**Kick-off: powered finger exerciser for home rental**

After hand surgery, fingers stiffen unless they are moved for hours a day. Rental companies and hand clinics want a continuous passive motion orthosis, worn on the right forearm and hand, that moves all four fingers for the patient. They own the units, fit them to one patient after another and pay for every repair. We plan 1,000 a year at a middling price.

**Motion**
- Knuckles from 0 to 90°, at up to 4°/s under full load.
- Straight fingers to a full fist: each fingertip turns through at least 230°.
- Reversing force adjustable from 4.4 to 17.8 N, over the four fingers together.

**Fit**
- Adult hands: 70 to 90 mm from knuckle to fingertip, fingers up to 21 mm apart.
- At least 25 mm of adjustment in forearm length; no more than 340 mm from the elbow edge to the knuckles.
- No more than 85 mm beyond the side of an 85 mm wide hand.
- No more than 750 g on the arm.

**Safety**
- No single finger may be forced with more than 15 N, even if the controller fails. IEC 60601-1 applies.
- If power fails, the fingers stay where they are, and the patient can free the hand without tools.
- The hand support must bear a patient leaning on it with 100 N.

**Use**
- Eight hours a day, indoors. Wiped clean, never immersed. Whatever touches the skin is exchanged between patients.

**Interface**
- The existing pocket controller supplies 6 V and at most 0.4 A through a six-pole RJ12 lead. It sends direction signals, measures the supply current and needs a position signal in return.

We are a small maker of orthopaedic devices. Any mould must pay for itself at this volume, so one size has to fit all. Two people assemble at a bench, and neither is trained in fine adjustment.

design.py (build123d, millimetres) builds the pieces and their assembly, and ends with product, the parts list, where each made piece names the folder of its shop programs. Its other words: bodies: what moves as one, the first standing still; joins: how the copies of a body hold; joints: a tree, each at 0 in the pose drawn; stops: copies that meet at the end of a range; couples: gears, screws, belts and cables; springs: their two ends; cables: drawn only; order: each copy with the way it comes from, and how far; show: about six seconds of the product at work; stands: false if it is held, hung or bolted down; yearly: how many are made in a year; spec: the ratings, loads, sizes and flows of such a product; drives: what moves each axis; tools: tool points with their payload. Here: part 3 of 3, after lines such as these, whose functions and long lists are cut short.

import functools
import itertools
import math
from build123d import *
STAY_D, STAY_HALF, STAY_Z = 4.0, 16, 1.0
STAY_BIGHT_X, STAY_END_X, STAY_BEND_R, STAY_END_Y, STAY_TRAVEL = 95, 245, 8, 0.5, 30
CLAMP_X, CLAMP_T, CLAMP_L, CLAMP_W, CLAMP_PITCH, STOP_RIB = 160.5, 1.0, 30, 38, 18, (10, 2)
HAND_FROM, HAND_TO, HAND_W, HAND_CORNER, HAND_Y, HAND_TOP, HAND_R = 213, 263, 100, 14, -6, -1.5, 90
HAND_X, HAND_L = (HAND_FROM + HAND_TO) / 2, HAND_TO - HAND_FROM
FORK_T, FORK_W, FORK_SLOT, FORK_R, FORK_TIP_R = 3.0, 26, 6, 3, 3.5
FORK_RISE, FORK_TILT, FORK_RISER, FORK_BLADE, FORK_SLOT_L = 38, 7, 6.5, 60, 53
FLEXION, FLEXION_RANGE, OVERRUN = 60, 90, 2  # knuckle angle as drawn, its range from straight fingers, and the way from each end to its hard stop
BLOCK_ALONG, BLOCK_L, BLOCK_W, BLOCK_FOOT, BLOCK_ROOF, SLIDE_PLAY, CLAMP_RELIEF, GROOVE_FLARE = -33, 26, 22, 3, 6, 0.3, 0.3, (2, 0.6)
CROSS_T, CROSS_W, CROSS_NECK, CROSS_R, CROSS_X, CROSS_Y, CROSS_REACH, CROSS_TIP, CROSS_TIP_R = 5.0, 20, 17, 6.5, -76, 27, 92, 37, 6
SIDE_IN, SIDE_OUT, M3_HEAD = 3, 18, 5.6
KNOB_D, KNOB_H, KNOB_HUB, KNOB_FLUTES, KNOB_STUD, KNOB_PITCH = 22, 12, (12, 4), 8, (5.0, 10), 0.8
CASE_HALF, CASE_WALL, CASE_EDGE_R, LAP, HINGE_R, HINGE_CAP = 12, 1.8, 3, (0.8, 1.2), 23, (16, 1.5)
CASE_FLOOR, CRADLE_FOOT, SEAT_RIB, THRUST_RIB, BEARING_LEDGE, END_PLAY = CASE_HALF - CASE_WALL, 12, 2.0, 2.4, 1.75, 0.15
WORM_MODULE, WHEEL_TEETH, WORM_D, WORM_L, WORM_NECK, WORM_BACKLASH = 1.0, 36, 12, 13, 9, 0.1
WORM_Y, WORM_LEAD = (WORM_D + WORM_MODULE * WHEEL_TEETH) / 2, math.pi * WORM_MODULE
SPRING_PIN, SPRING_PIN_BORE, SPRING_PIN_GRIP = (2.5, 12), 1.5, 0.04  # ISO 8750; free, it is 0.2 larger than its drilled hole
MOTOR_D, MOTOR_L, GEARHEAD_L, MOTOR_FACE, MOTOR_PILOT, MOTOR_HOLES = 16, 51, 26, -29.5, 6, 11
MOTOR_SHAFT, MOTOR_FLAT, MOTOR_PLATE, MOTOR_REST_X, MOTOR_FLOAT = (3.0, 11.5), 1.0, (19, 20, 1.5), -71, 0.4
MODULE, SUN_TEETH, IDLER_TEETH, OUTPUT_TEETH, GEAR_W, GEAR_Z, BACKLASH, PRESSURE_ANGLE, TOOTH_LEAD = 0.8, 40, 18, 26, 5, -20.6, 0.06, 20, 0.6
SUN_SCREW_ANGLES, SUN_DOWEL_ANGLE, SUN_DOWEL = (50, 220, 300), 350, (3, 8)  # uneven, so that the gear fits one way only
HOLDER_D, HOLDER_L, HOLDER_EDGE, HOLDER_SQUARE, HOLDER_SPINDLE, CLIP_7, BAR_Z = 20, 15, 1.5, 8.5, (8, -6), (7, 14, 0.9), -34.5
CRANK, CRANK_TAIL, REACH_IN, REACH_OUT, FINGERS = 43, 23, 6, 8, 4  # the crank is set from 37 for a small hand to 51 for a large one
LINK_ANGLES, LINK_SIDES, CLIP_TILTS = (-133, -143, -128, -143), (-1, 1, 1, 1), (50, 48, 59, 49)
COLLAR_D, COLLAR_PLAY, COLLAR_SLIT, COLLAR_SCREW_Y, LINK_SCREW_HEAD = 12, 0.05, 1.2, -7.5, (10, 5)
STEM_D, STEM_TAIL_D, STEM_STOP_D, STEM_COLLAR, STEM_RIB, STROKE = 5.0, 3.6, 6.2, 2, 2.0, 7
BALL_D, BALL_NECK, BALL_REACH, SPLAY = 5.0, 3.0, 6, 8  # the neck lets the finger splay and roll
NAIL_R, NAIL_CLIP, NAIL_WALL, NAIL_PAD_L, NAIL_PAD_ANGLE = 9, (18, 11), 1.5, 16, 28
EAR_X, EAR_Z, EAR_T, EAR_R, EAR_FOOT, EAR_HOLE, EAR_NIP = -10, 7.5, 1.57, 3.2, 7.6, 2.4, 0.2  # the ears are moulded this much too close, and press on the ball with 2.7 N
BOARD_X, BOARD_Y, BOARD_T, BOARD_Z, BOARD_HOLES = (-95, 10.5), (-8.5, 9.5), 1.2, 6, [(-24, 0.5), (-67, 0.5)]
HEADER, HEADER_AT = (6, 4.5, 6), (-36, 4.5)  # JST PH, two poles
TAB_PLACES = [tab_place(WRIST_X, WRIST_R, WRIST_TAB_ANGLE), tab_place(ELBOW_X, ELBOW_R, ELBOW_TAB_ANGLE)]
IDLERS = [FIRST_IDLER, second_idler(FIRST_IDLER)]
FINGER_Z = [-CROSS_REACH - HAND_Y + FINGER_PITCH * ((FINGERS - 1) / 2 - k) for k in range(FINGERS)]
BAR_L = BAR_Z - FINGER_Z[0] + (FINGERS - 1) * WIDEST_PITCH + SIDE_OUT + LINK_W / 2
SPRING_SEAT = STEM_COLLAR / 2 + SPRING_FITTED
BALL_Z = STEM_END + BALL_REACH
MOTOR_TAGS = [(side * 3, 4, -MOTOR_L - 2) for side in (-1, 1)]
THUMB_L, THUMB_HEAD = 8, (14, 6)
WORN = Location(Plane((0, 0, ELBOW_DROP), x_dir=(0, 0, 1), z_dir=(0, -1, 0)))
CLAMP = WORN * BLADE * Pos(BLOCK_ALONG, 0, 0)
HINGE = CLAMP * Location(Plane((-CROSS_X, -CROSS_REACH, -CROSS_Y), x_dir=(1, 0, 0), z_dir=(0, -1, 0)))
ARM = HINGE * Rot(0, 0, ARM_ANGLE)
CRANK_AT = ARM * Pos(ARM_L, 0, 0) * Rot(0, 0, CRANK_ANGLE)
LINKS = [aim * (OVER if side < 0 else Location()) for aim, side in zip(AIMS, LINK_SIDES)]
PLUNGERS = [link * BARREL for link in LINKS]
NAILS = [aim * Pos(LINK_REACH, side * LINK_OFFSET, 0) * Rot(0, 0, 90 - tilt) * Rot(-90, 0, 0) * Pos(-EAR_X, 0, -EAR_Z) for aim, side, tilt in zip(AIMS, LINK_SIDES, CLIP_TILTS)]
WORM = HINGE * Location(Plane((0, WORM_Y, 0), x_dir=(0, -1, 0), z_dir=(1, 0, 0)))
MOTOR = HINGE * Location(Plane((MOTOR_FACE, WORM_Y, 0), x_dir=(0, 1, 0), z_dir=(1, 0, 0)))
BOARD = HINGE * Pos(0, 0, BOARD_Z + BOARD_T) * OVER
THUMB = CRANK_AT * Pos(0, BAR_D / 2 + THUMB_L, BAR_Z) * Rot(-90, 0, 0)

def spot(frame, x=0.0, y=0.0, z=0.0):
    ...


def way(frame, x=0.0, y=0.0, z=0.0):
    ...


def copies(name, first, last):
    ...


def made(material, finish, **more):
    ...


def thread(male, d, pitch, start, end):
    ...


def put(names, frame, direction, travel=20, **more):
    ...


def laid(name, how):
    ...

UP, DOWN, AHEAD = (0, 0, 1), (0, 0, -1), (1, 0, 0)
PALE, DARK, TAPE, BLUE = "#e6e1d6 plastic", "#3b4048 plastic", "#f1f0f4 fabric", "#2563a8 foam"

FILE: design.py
GEARMOTOR = "DC planetary gear motor 16 mm, brushed, ironless, 6 V 2 W, 3.4 ohm, 6.6 mN m/A, 246:1 at 60%, 35 rpm empty, 0.3 N m rated at 0.32 A, 0.45 N m peak"
POTENTIOMETER = "rotary position sensor, potentiometer 10 kOhm, 15 mm, floating hollow rotor for a 6 mm D shaft"
RIVET = "double-cap rivet 4 mm with 11 mm cap, nickel-plated brass"
FINGER_NAMES = dict(enumerate(("little", "ring", "middle", "index"), 1))

pieces = {
    "Forearm shell": made("ABS", PALE),
    "Forearm liner": made("foam", BLUE),
    "Strap tab": made("PP", "#cfcac2 plastic", flexible=True),
    "Strap loop": made("stainless steel 304", "#eeeae0 paint"),
    "Wrist patch": made("fabric", TAPE),
    "Wrist strap": made("fabric", TAPE),
    "Wrist hook": made("fabric", TAPE),
    "Strap binding": made("fabric", "#2563a8 fabric"),
    "Elbow patch": made("fabric", TAPE),
    "Elbow strap": made("fabric", TAPE),
    "Elbow hook": made("fabric", TAPE),
    "Stay clamp": made("stainless spring steel 301", "stainless steel"),
    "Wrist stay": made("stainless spring steel 301", "polished stainless steel"),
    "Hand plate": made("ABS", PALE),
    "Hand liner": made("foam", BLUE),
    "Hand cover": made("ABS", PALE),
    "Fork": made("aluminium 5052-H32", "anodised aluminium"),
    "Hand patch": made("fabric", TAPE),
    "Hand strap": made("fabric", "#dfe0ec fabric"),
    "Pull tab": made("fabric", "#dfe0ec fabric"),
    "Clamp block": made("aluminium 6061-T6", "anodised aluminium"),
    "Cross arm": made("aluminium 5052-H32", "anodised aluminium"),
    "Inner case": made("PA6-GF30", DARK),
    "Outer case": made("PA6-GF30", DARK),
    "Stationary gear": made("aluminium 7075-T6", "anodised aluminium"),
    "Motor plate": made("aluminium 5052-H32", "aluminium"),
    "Worm": made("stainless steel 420", "stainless steel"),
    "Board": made("FR4", "green"),
    "Main shaft": made("stainless steel 420", "stainless steel"),
    "Arm plate": made("aluminium 6061-T6", "anodised aluminium"),
    "Arm cover": made("PA6-GF30", DARK),
    "Idler pin": made("stainless steel 303", "stainless steel"),
    "Stop pin": made("stainless steel 303", "stainless steel"),
    "Idler": made("aluminium 7075-T6", "anodised aluminium"),
    "Bar holder": made("aluminium 7075-T6", "anodised aluminium"),
    "Output wheel": made("aluminium 7075-T6", "anodised aluminium"),
    "Finger bar": made("aluminium 6061-T6", "anodised aluminium"),
    "Link sleeve": made("PA6-GF30", DARK),
    "Link cap": made("PA6-GF30", DARK),
    "Link plunger": made("acetal (POM)", PALE),
    "Link spring": made("stainless steel 304", "stainless steel"),
    "Finger clip": made("PC", PALE, flexible=True),
    "Nail pad": made("foam", "white foam"),
    "Finger bandage": made("fabric", "#e3c8a8 fabric"),
}
for name, piece in pieces.items():
    piece["folder"] = name.lower().replace(" ", "_")

# The set screw, the thumbscrew and the screws of motor, stationary gear, main shaft, bar end, fork and cross arm carry a nylon locking patch
bought = {
    "Rivet cap": {"bought": RIVET, "finish": "nickel", "material": "brass", "grams": 0.8},
    "Rivet post": {"bought": RIVET, "finish": "nickel", "material": "brass", "grams": 0.4},
    "Insert": {"bought": "INSERT M3x4"},
    "Clamp screw": {"bought": "ISO7045 M3x5"},
    "Fork screw": {"bought": "ISO10642 M3x6"},
    "Lock knob": {"bought": "fluted knob 22 mm with steel stud M5x10", "finish": DARK, "material": "PA6", "grams": 6, "threads": [thread(True, KNOB_STUD[0], KNOB_PITCH, (0, 0, 0), (0, 0, -KNOB_STUD[1]))]},
    "Cross arm screw": {"bought": "ISO7045 M3x10"},
    "Stop screw": {"bought": "ISO7045 M3x5"},
    "Case screw": {"bought": "TAPPING 2.2x9.5"},
    "Cover screw": {"bought": "TAPPING 2.2x9.5"},
    "Board screw": {"bought": "TAPPING 2.2x6.5"},
    "Gear screw": {"bought": "ISO7045 M2.5x8"},
    "Gear dowel": {"bought": f"ISO2338 {SUN_DOWEL[0]}x{SUN_DOWEL[1]}"},
    **{name: {"bought": f"coiled spring pin ISO 8750 {SPRING_PIN[0]}x{SPRING_PIN[1]}", "finish": "stainless steel", "material": "stainless steel 420", "grams": 0.3} for name in ("Wheel pin", "Bar pin")},
    "Worm wheel": {"bought": "throated worm wheel, module 1, 36 teeth, single start, right-handed, pin hub, bore 8 H7", "finish": "bronze", "material": "phosphor bronze", "grams": 39},
    "Gearmotor": {"bought": GEARMOTOR, "finish": "steel", "grams": 50, "threads": [thread(False, 2, 0.4, (side * MOTOR_HOLES / 2, 0, 0), (side * MOTOR_HOLES / 2, 0, -4)) for side in (-1, 1)]},
    "Gearmotor shaft": {"bought": GEARMOTOR, "finish": "steel", "grams": 1},
    "Motor screw": {"bought": "ISO7045 M2x4"},
    "Set screw": {"bought": "ISO4026 M3x3"},
    **{f"{end} {part} ring": {"bought": "BEARING 698"} for end in ("Front", "Rear") for part in ("inner", "outer")},
    "Angle sensor": {"bought": POTENTIOMETER, "finish": "black plastic", "grams": 0.8},
    "Sensor rotor": {"bought": POTENTIOMETER, "finish": "white plastic", "grams": 0.2},
    "Socket": {"bought": "modular socket RJ12 6P6C, board mount, 1.5 A", "finish": "black plastic", "grams": 2},
    "Motor header": {"bought": "JST PH header, 2 poles, 2 A", "finish": "white plastic", "grams": 0.2},
    "Motor plug": {"bought": "JST PH plug, 2 poles, 2 A", "finish": "white plastic", "grams": 0.1},
    "Shaft clip": {"bought": "DIN6799 7"},
    "Shaft washer": {"bought": "wide washer ISO 7093 M3, A2", "finish": "stainless steel", "material": "stainless steel 304", "grams": 0.35},
    "Shaft screw": {"bought": "ISO7045 M3x6"},
    "Plate bush": {"bought": "dry-running polymer bush 10x12x5, for hard-anodised shafts", "finish": "#e8dc9a plastic", "material": "acetal (POM)", "grams": 0.25},
    "Cover bush": {"bought": "dry-running polymer bush 6x8x6, for hard-anodised shafts", "finish": "#e8dc9a plastic", "material": "acetal (POM)", "grams": 0.2},
    "Shaft bush": {"bought": "sintered bronze bush 8x10x12", "finish": "bronze", "material": "sintered bronze", "grams": 2.3},
    "Idler bush": {"bought": "sintered bronze bush 4x7x6", "finish": "bronze", "material": "sintered bronze", "grams": 1},
    "Cap bush": {"bought": "sintered bronze bush 4x7x4", "finish": "bronze", "material": "sintered bronze", "grams": 0.7},
    "Thumbscrew": {"bought": "fluted thumbscrew 14 mm with steel stud M4x8 and locking patch", "finish": DARK, "material": "PA6", "grams": 2, "threads": [thread(True, 4, 0.7, (0, 0, 0), (0, 0, -THUMB_L))]},
    "Link screw": {"bought": "fluted thumbscrew 10 mm with steel stud M3x12", "finish": PALE, "material": "PA6", "grams": 1.1, "threads": [thread(True, 3, 0.5, (0, 0, 0), (0, 0, -COLLAR_D))]},
    "End washer": {"bought": "wide washer ISO 7093 M4, A2", "finish": "stainless steel", "material": "stainless steel 304", "grams": 0.8},
    "End screw": {"bought": "ISO7045 M4x8"},
}

bodies = {
    "forearm": ["Forearm shell-1"],
    "hand": ["Wrist stay-1", "Hand plate-1", "Hand liner-1", "Hand cover-1", "Fork-1", *copies("Insert", 5, 8), *copies("Fork screw", 1, 4), *copies("Cover screw", 1, 2), "Hand patch-1", "Hand strap-1", "Pull tab-1"],
    "clamp": ["Clamp block-1"],
    "knob": ["Lock knob-1"],
    "case": ["Cross arm-1", "Stop screw-1", "Inner case-1", "Outer case-1", "Cap bush-1", *copies("Insert", 9, 11), *copies("Cross arm screw", 1, 3), *copies("Case screw", 1, 3),
             "Stationary gear-1", "Shaft bush-1", "Gear dowel-1", *copies("Gear screw", 1, 3), "Gearmotor-1", "Motor plate-1", *copies("Motor screw", 1, 2), "Front outer ring-1", "Rear outer ring-1",
             "Board-1", *copies("Board screw", 1, 2), "Angle sensor-1", "Socket-1", "Motor header-1", "Motor plug-1"],
    "worm": ["Worm-1", "Gearmotor shaft-1", "Set screw-1", "Front inner ring-1", "Rear inner ring-1"],
    "swing arm": ["Main shaft-1", "Worm wheel-1", "Wheel pin-1", "Sensor rotor-1", "Arm plate-1", "Stop pin-1", "Shaft washer-1", "Shaft screw-1", "Arm cover-1", *copies("Case screw", 4, 7), *copies("Idler pin", 1, 2),
                  "Plate bush-1", "Cover bush-1"],
    "first idler": ["Idler-1", "Idler bush-1"],
    "second idler": ["Idler-2", "Idler bush-2"],
    "holder": ["Bar holder-1", "Output wheel-1", "Shaft clip-1"],
    "thumbscrew": ["Thumbscrew-1"],
    "bar": ["Finger bar-1", "Bar pin-1", "End washer-1", "End screw-1"],
    **{f"{finger} sleeve": [f"Link sleeve-{k}", f"Link cap-{k}", f"Insert-{11 + k}", f"Link screw-{k}", *copies("Link spring", 2 * k - 1, 2 * k)] for k, finger in FINGER_NAMES.items()},
    **{f"{finger} plunger": [f"Link plunger-{k}"] for k, finger in FINGER_NAMES.items()},
    **{f"{finger} clip": [f"Finger clip-{k}", f"Nail pad-{k}", f"Finger bandage-{k}"] for k, finger in FINGER_NAMES.items()},
}

FORK_AHEAD = FORK_SLOT_L - FORK_BLADE - BLOCK_ALONG - BLOCK_L / 2 - FORK_SLOT / 2 + math.sqrt(FORK_SLOT ** 2 - (FORK_SLOT - SLIDE_PLAY) ** 2) / 2
FORK_OFF = -FORK_BLADE - BLOCK_ALONG - BLOCK_L / 2
FLEX_AXIS, BAR_MIDDLE = way(HINGE, *DOWN), spot(CRANK_AT, CRANK, 0, sum(FINGER_Z) / FINGERS)
KNUCKLE_STOPS = [-FLEXION - OVERRUN, FLEXION_RANGE - FLEXION + OVERRUN]
SADDLE_EDGE = (NAIL_CLIP[0] / 2, NAIL_WALL - EAR_Z)
TILT_STOP = math.degrees(math.atan2(*SADDLE_EDGE) - math.asin(STEM_D / 2 / math.hypot(*SADDLE_EDGE)))  # there the stem meets an end of the saddle
TILT_STOPS = {k: [side * TILT_STOP - tilt for side in (-1, 1)] for k, tilt in zip(FINGER_NAMES, CLIP_TILTS)}

joints = [
    {"name": "length", "type": "slide", "on": "forearm", "moves": "hand", "at": spot(WORN, CLAMP_X, 0, STAY_Z), "axis": way(WORN, *AHEAD), "range": [0, STAY_TRAVEL],
     "holds_by": ["Stay clamp-1", "Wrist stay-1"]},  # the four clamp screws are slackened first
    {"name": "lock", "type": "screw", "on": "clamp", "moves": "knob", "at": spot(CLAMP), "axis": way(CLAMP, *UP), "pitch": KNOB_PITCH, "range": [0, 9 * 360], "comes_out": True},
    {"name": "lengthwise", "type": "slide", "on": "hand", "moves": "clamp", "at": spot(CLAMP), "axis": way(CLAMP, *AHEAD), "range": [FORK_OFF, FORK_AHEAD], "comes_out": True, "after": {"lock": 180}, "holds_by": ["Clamp block-1", "Fork-1"]},
    {"name": "sideways", "type": "slide", "on": "clamp", "moves": "case", "at": spot(CLAMP, z=CROSS_T / 2), "axis": way(HINGE, *UP), "range": [-SIDE_IN, SIDE_OUT], "after": {"lock": 180},
     "holds_by": ["Lock knob-1", "Cross arm-1"]},
    {"name": "knuckle", "type": "hinge", "on": "case", "moves": "swing arm", "at": spot(HINGE, z=-CASE_HALF), "axis": FLEX_AXIS, "range": KNUCKLE_STOPS},
    {"name": "worm", "type": "hinge", "on": "case", "moves": "worm", "at": spot(WORM), "axis": way(WORM, *UP)},
    *[{"name": body, "type": "hinge", "on": "swing arm", "moves": body, "at": spot(ARM, *at, GEAR_Z), "axis": FLEX_AXIS} for body, at in zip(("first idler", "second idler"), IDLERS)],
    {"name": "curl", "type": "hinge", "on": "swing arm", "moves": "holder", "at": spot(CRANK_AT, z=GEAR_Z), "axis": FLEX_AXIS},
    {"name": "thumbscrew", "type": "screw", "on": "holder", "moves": "thumbscrew", "at": spot(THUMB), "axis": way(THUMB, *UP), "pitch": 0.7, "range": [0, 8 * 360], "comes_out": True},
    {"name": "reach", "type": "slide", "on": "holder", "moves": "bar", "at": spot(CRANK_AT, z=BAR_Z), "axis": way(CRANK_AT, *AHEAD), "range": [-REACH_IN, REACH_OUT], "after": {"thumbscrew": 180},
     "holds_by": ["Thumbscrew-1", "Finger bar-1"]},
    # The link's thumbscrew is eased first; the link then also slides along the bar, to its finger
    *[{"name": f"{finger} swivel", "type": "hinge", "on": "bar", "moves": f"{finger} sleeve", "at": spot(LINKS[k - 1]), "axis": FLEX_AXIS, "holds_by": [f"Link sleeve-{k}", "Finger bar-1"]} for k, finger in FINGER_NAMES.items()],
    *[{"name": f"{finger} give", "type": "slide", "on": f"{finger} sleeve", "moves": f"{finger} plunger", "at": spot(PLUNGERS[k - 1]), "axis": way(PLUNGERS[k - 1], *DOWN), "range": [-STROKE, STROKE]} for k, finger in FINGER_NAMES.items()],
    *[{"name": f"{finger} ball", "type": "ball", "on": f"{finger} plunger", "moves": f"{finger} clip", "at": spot(PLUNGERS[k - 1], z=BALL_Z), "axis": FLEX_AXIS,
       "range": {"turn": TILT_STOPS[k], "tilt": [-SPLAY, SPLAY], "lean": [-SPLAY, SPLAY]}, "holds_by": [f"Finger clip-{k}", f"Link plunger-{k}"]} for k, finger in FINGER_NAMES.items()],
]

joins = [
    ["Forearm liner-1", "Forearm shell-1", "glue"], ["Hand liner-1", "Hand plate-1", "glue"],
    ["Wrist patch-1", "Forearm shell-1", "glue"], ["Elbow patch-1", "Forearm shell-1", "glue"], ["Hand patch-1", "Hand cover-1", "glue"],
    # Each strap's fixed end is sewn to its patch. The forearm straps close on themselves by their hook tabs, the hand strap on its hook patch
    *[[f"{where} strap-1", f"{where} patch-1", "sew"] for where in ("Wrist", "Elbow", "Hand")],
    *[[f"{where} hook-1", f"{where} strap-1", "sew"] for where in ("Wrist", "Elbow")],
    ["Strap binding-1", "Wrist strap-1", "sew"], ["Pull tab-1", "Hand strap-1", "sew"],
    *[[f"Rivet cap-{k}", f"{name}-{k}", "crimp"] for k in (1, 2) for name in ("Rivet post", "Strap tab")],  # the tab lies between cap and shell, and pivots stiffly on the rivet
    *[[f"Strap tab-{k}", f"Strap loop-{k}", "clamp"] for k in (1, 2)],  # the loop is captive in the fold, where it swings
    *[[name, host, "press"] for host, span in (("Forearm shell-1", (1, 4)), ("Hand plate-1", (5, 8)), ("Inner case-1", (9, 11))) for name in copies("Insert", *span)],  # knurled, and melted in
    *[[f"Insert-{11 + k}", f"Link sleeve-{k}", "press"] for k in FINGER_NAMES],
    ["Front inner ring-1", "Worm-1", "press"], ["Rear inner ring-1", "Worm-1", "press"],
    ["Shaft bush-1", "Stationary gear-1", "press"], ["Gear dowel-1", "Stationary gear-1", "press"], ["Cap bush-1", "Outer case-1", "press"],
    ["Worm wheel-1", "Main shaft-1", "press"], ["Wheel pin-1", "Main shaft-1", "press"], ["Bar pin-1", "Finger bar-1", "press"],
    *[[name, "Board-1", "solder"] for name in ("Angle sensor-1", "Socket-1", "Motor header-1")], ["Motor plug-1", "Motor header-1", "press"],
    *[[name, "Arm plate-1", "press"] for name in (*copies("Idler pin", 1, 2), "Stop pin-1", "Plate bush-1")], ["Cover bush-1", "Arm cover-1", "press"],
    *[[f"Idler bush-{k}", f"Idler-{k}", "press"] for k in (1, 2)],
    *[[f"Link cap-{k}", f"Link sleeve-{k}", "weld"] for k in FINGER_NAMES],
    *[[f"{name}-{k}", f"Finger clip-{k}", "glue"] for k in FINGER_NAMES for name in ("Nail pad", "Finger bandage")],  # the double-sided pad keeps the clip from creeping; the adhesive bandage takes the pull
]


def tab_steps(k):
    place = WORN * TAB_PLACES[k - 1]
    return [{"group": f"tab {k}", "steps": [{"put": [f"Strap loop-{k}"]}, laid(f"Strap tab-{k}", "threaded")]}, put(f"@tab {k}", place, UP), put(f"Rivet cap-{k}", place, UP), put(f"Rivet post-{k}", place, DOWN, 10)]


def idler_steps(k):
    return [{"group": f"idler {k}", "steps": [{"put": [f"Idler-{k}"]}, put(f"Idler bush-{k}", HINGE, UP)]}, put(f"@idler {k}", HINGE, UP)]


def link_steps(k):
    place = PLUNGERS[k - 1]
    inside = [put(name, place, DOWN, 75) for name in (f"Link spring-{2 * k}", f"Link plunger-{k}", f"Link spring-{2 * k - 1}", f"Link cap-{k}")]
    return [{"group": f"link {k}", "steps": [{"put": [f"Link sleeve-{k}"]}, put(f"Insert-{11 + k}", place, UP), *inside, put(f"Link screw-{k}", place, DOWN)]}, put(f"@link {k}", HINGE, DOWN, BAR_L)]


def clip_steps(k):
    place = NAILS[k - 1]
    return [{"group": f"clip {k}", "steps": [{"put": [f"Finger clip-{k}"]}, put(f"Nail pad-{k}", place, DOWN), laid(f"Finger bandage-{k}", "wound")]}, put(f"@clip {k}", place, DOWN, 15)]


# Worm, wheel, spur gears and idler pins are greased as they go in: synthetic grease with PTFE, NLGI 2
order = [
    {"put": ["Forearm shell-1"]}, put(copies("Insert", 1, 4), WORN, DOWN, 80), *tab_steps(1), *tab_steps(2),
    {"group": "hand support", "steps": [{"put": ["Hand plate-1"]}, put(copies("Insert", 5, 8), WORN, UP), put("Wrist stay-1", WORN, UP), put("Fork-1", WORN, UP), put(copies("Fork screw", 1, 4), WORN, UP), put("Hand cover-1", WORN, UP, 40),
                                        put(copies("Cover screw", 1, 2), WORN, DOWN)]},
    {"put": ["@hand support"], "path": [way(WORN, z=-6), way(WORN, 100)]},
    put("Stay clamp-1", WORN, DOWN, 80), put(copies("Clamp screw", 1, 4), WORN, DOWN, 80), put("Forearm liner-1", WORN, DOWN, 80), put("Hand liner-1", WORN, DOWN, 30),
    put(["Wrist patch-1", "Hand patch-1"], WORN, UP), put("Elbow patch-1", WORN, (0, -1, 1)),
    laid("Wrist strap-1", "threaded"), laid("Wrist hook-1", "wound"), laid("Elbow strap-1", "threaded"), laid("Elbow hook-1", "wound"), laid("Hand strap-1", "wound"), put(["Strap binding-1", "Pull tab-1"], WORN, UP),
    {"group": "drive", "steps": [
        {"put": ["Inner case-1"]}, put(copies("Insert", 9, 11), HINGE, DOWN),
        {"group": "cover", "steps": [{"put": ["Arm cover-1"]}, put("Cover bush-1", HINGE, DOWN)]}, put("@cover", HINGE, DOWN),
        {"group": "stationary gear", "steps": [{"put": ["Stationary gear-1"]}, put(["Shaft bush-1", "Gear dowel-1"], HINGE, UP)]},
        put("@stationary gear", HINGE, DOWN), put(copies("Gear screw", 1, 3), HINGE, UP),
        # The throat wraps round the worm, so the two are meshed first and laid in together
        {"group": "worm gear", "steps": [
            {"put": ["Main shaft-1"]}, put("Worm wheel-1", HINGE, DOWN, 35), put("Wheel pin-1", ARM, AHEAD),
            {"group": "motor", "steps": [
                {"put": ["Worm-1"]}, put(["Front inner ring-1", "Front outer ring-1"], WORM, UP), put(["Rear inner ring-1", "Rear outer ring-1"], WORM, DOWN),
                {"group": "gearmotor", "steps": [{"put": ["Gearmotor-1", "Gearmotor shaft-1"]}, put("Motor plate-1", WORM, UP), put(copies("Motor screw", 1, 2), WORM, UP)]},
                put("@gearmotor", WORM, DOWN), put("Set screw-1", WORM, AHEAD)]},
            put("@motor", HINGE, (0, 1, 0))]},
        put("@worm gear", HINGE, UP, 40),
        # The train goes in with the timing pin through holder and plate, and the stop pin at the extension end of its slot
        {"group": "gear train", "steps": [
            {"put": ["Arm plate-1"]}, put([*copies("Idler pin", 1, 2), "Stop pin-1"], HINGE, DOWN), put("Plate bush-1", HINGE, UP),
            *idler_steps(1), *idler_steps(2), put("Bar holder-1", HINGE, DOWN, 45), put("Output wheel-1", HINGE, UP, 35), {"put": ["Shaft clip-1"], "path": [way(CRANK_AT, -12), way(HINGE, z=35)]}]},
        put("@gear train", HINGE, DOWN, 60), put(copies("Case screw", 4, 7), HINGE, DOWN), put("Shaft washer-1", HINGE, DOWN), put("Shaft screw-1", HINGE, DOWN),
        {"group": "board", "steps": [{"put": ["Board-1"]}, put(["Angle sensor-1", "Sensor rotor-1"], BOARD, UP), put(["Socket-1", "Motor header-1"], BOARD, UP), put("Motor plug-1", BOARD, UP)]},
        put("@board", HINGE, UP, 30), put(copies("Board screw", 1, 2), HINGE, UP),
        {"group": "lid", "steps": [{"put": ["Outer case-1"]}, put("Cap bush-1", HINGE, DOWN)]}, put("@lid", HINGE, UP), put(copies("Case screw", 1, 3), HINGE, UP),
        put("Cross arm-1", HINGE, DOWN), put(copies("Cross arm screw", 1, 3), HINGE, DOWN),
        {"group": "finger bar", "steps": [{"put": ["Finger bar-1"]}, *[step for k in FINGER_NAMES for step in link_steps(k)], put("End washer-1", HINGE, DOWN), put("End screw-1", HINGE, DOWN)]},
        put("@finger bar", CRANK_AT, AHEAD, 40), put("Bar pin-1", HINGE, DOWN, 10), put("Thumbscrew-1", THUMB, UP), *[step for k in FINGER_NAMES for step in clip_steps(k)],
        put("Clamp block-1", HINGE, DOWN, 55), put("Stop screw-1", CLAMP, UP), put("Lock knob-1", CLAMP, UP)]},
    {"put": ["@drive"], "path": [way(CLAMP, FORK_OFF - 2), way(HINGE, z=150)]},
]


def motor_lead(k):
    """From a motor tag round behind the motor, and forward under the board to the plug."""
    side, plug_top, run = 1 - 2 * k, BOARD_Z - HEADER[2] - 1, CRADLE_FOOT - 2 - 1.5 * k
    behind = MOTOR_FACE + MOTOR_TAGS[k][2]
    points = [spot(MOTOR, *MOTOR_TAGS[k]), spot(HINGE, behind - 3, WORM_Y - 6 + 3 * k, 3 - 2 * k), spot(HINGE, behind - 2 - k, 13, -1 - k), spot(HINGE, MOTOR_REST_X - 4, run, -3), spot(HINGE, HEADER_AT[0] - 14, run, -4),
              spot(HINGE, HEADER_AT[0] - 4, HEADER_AT[1] + 1.5 * side, plug_top - 4.5), spot(HINGE, HEADER_AT[0] - side, HEADER_AT[1], plug_top)]
    return {"d": 0.9, "finish": ("black rubber", "red rubber")[k], "through": [["case", point] for point in points]}


def fingers(knuckle, gives, tilts, seconds):
    links = {f"{finger} {joint}": value for finger, give, tilt, drawn in zip(FINGER_NAMES.values(), gives, tilts, CLIP_TILTS) for joint, value in (("give", give), ("ball.turn", tilt - drawn))}
    return {"move": {"knuckle": knuckle - FLEXION, **links}, "seconds": seconds}


STRAIGHT, FIST, AS_DRAWN = (0, (1, -1, -3, -1), (64, 28, 33, 28)), (FLEXION_RANGE, (2, 1, 1, 1), (41, 55, 67, 56)), (FLEXION, (0, 0, 0, 0), CLIP_TILTS)
show = [{"move": {"lock": 180}, "seconds": 0.3}, {"move": {"lengthwise": -10, "sideways": 8}, "seconds": 0.4}, {"move": {"lengthwise": 0, "sideways": 0}, "seconds": 0.4}, {"move": {"lock": 0}, "seconds": 0.3},
        fingers(*STRAIGHT, 1.1), fingers(*FIST, 1.8), fingers(*STRAIGHT, 1.6), fingers(*AS_DRAWN, 1.0)]

product = {
    "name": "CPM orthosis",
    "yearly": 1000,
    "pieces": {**pieces, **bought},
    "bodies": bodies,
    "joins": joins,
    "joints": joints,
    "stops": [{"joint": "length", "at": 0, "between": ["Wrist stay-1", "Forearm shell-1"]}, {"joint": "length", "at": STAY_TRAVEL, "between": ["Wrist stay-1", "Forearm shell-1"]},
              {"joint": "lengthwise", "at": FORK_AHEAD, "between": ["Clamp block-1", "Fork-1"]},
              {"joint": "sideways", "at": -SIDE_IN, "between": ["Cross arm-1", "Clamp block-1"]}, {"joint": "sideways", "at": SIDE_OUT, "between": ["Stop screw-1", "Clamp block-1"]},
              *[{"joint": "knuckle", "at": end, "between": ["Stop pin-1", "Stationary gear-1"]} for end in KNUCKLE_STOPS],
              {"joint": "reach", "at": -REACH_IN, "between": ["Finger bar-1", "Bar holder-1"]}, {"joint": "reach", "at": REACH_OUT, "between": ["Bar pin-1", "Bar holder-1"]},
              *[{"joint": f"{finger} give", "at": end, "between": [f"Link plunger-{k}", f"{name}-{k}"]} for k, finger in FINGER_NAMES.items() for end, name in ((-STROKE, "Link sleeve"), (STROKE, "Link cap"))],
              *[{"joint": f"{finger} ball.turn", "at": end, "between": [f"Finger clip-{k}", f"Link plunger-{k}"]} for k, finger in FINGER_NAMES.items() for end in TILT_STOPS[k]]],
    "couples": [{"follows": "worm", "drive": "knuckle", "ratio": -WHEEL_TEETH, "between": ["Worm-1", "Worm wheel-1"]},
                {"follows": "first idler", "drive": "knuckle", "ratio": SUN_TEETH / IDLER_TEETH, "between": ["Idler-1", "Stationary gear-1"]},
                {"follows": "second idler", "drive": "first idler", "ratio": -1, "between": ["Idler-2", "Idler-1"]},
                {"follows": "curl", "drive": "second idler", "ratio": -IDLER_TEETH / OUTPUT_TEETH, "between": ["Output wheel-1", "Idler-2"]}],
    "springs": [{"copy": f"Link spring-{copy}", "from": [f"{finger} plunger", spot(PLUNGERS[k - 1], z=out * STEM_COLLAR / 2)], "to": [f"{finger} sleeve", spot(PLUNGERS[k - 1], z=out * SPRING_SEAT)]}
                for k, finger in FINGER_NAMES.items() for copy, out in ((2 * k - 1, -1), (2 * k, 1))],
    # The gearmotor gives 0.97 N m an ampere; x 36, less the worm's losses (0.45) and those of bushes and idlers (0.8), is 12.6 at the knuckle.
    # The board holds it to 0.32 A, of which an empty run takes 0.05: 3.4 N m. Winding (3.4 ohm), shunt, switches, fuse and lead (1.9 ohm) then take 1.7 V;
    # the other 4.3 V make 25 rpm, which is 4.2 degrees a second
    "drives": [{"joint": "knuckle", "by": ["Gearmotor-1", "Gearmotor shaft-1"], "rated": 3.4, "peak": 3.4, "speed": 4}],
    "tools": [{"on": "Finger bar-1", "at": BAR_MIDDLE, "payload_kg": 1.8}],  # the highest reversing force that can be set, 17.8 N
    # Supply: one rail, 6 V and 0.4 A at most, from four AA cells or the mains adapter in the separate pocket controller,
    #   which also holds the keys, the low-battery warning (5.4 V) and the stop key that cuts this rail. Its lead ends at the socket J1.
    # J1: 1 +6 V, through the resettable fuse F1; 2 and 3 flex and extend, pulled low if the lead is out; 4 angle;
    #   5 the sensor's own return, which carries no motor current; 6 the motor's return. 5 and 6 meet only in the controller.
    # Gearmotor: current limiter R1 and Q5 to Q8 (0.32 A, within 2% over 20 K), bridge Q1 to Q4 (4 A), header J2, the two leads below. The controller pauses before each reversal.
    # Force: the controller reads the motor's current at its own end of the lead, takes off the current of an empty run, and divides by the nails' mean lever
    #   at that angle on a hand of the size entered at the fitting, or on the smallest (68 to 117 mm) until then,
    #   so that no setting of crank or links gets more than the set force, 4.4 to 17.8 N. The top setting reverses
    #   at 0.26 A at most, 0.06 A under the limiter. The controller also reverses if the angle stands still for a second, and stops if it still does.
    # No brake: the worm locks itself. Without power each link is tugged out of its clip, or its thumbscrew is eased and the link swung clear.
    # Angle sensor RV1: soldered to the board, fed with 3.3 V by U1, filtered by R3 and C5; the controller sets both ends of travel by it.
    #   R8 pulls a broken wiper to 0 V, which is out of range and stops the motor; the stop pin ends the travel 2 degrees past either end.
    "cables": [motor_lead(0), motor_lead(1)],
    "order": order,
    "show": show,
    "stands": False,  # it is strapped to the patient's arm
    "spec": {"grams": 580, "volts": 6, "watts": 2,
             # The highest reversing force, and a patient who leans on the hand
             "loads": [{"on": "Finger bar-1", "newtons": 17.8, "way": way(CRANK_AT, 0, 1, 0), "at": BAR_MIDDLE}, {"on": "Hand plate-1", "newtons": 100, "way": way(WORN, *DOWN), "at": spot(WORN, HAND_X, 0, HAND_TOP)}]},
}
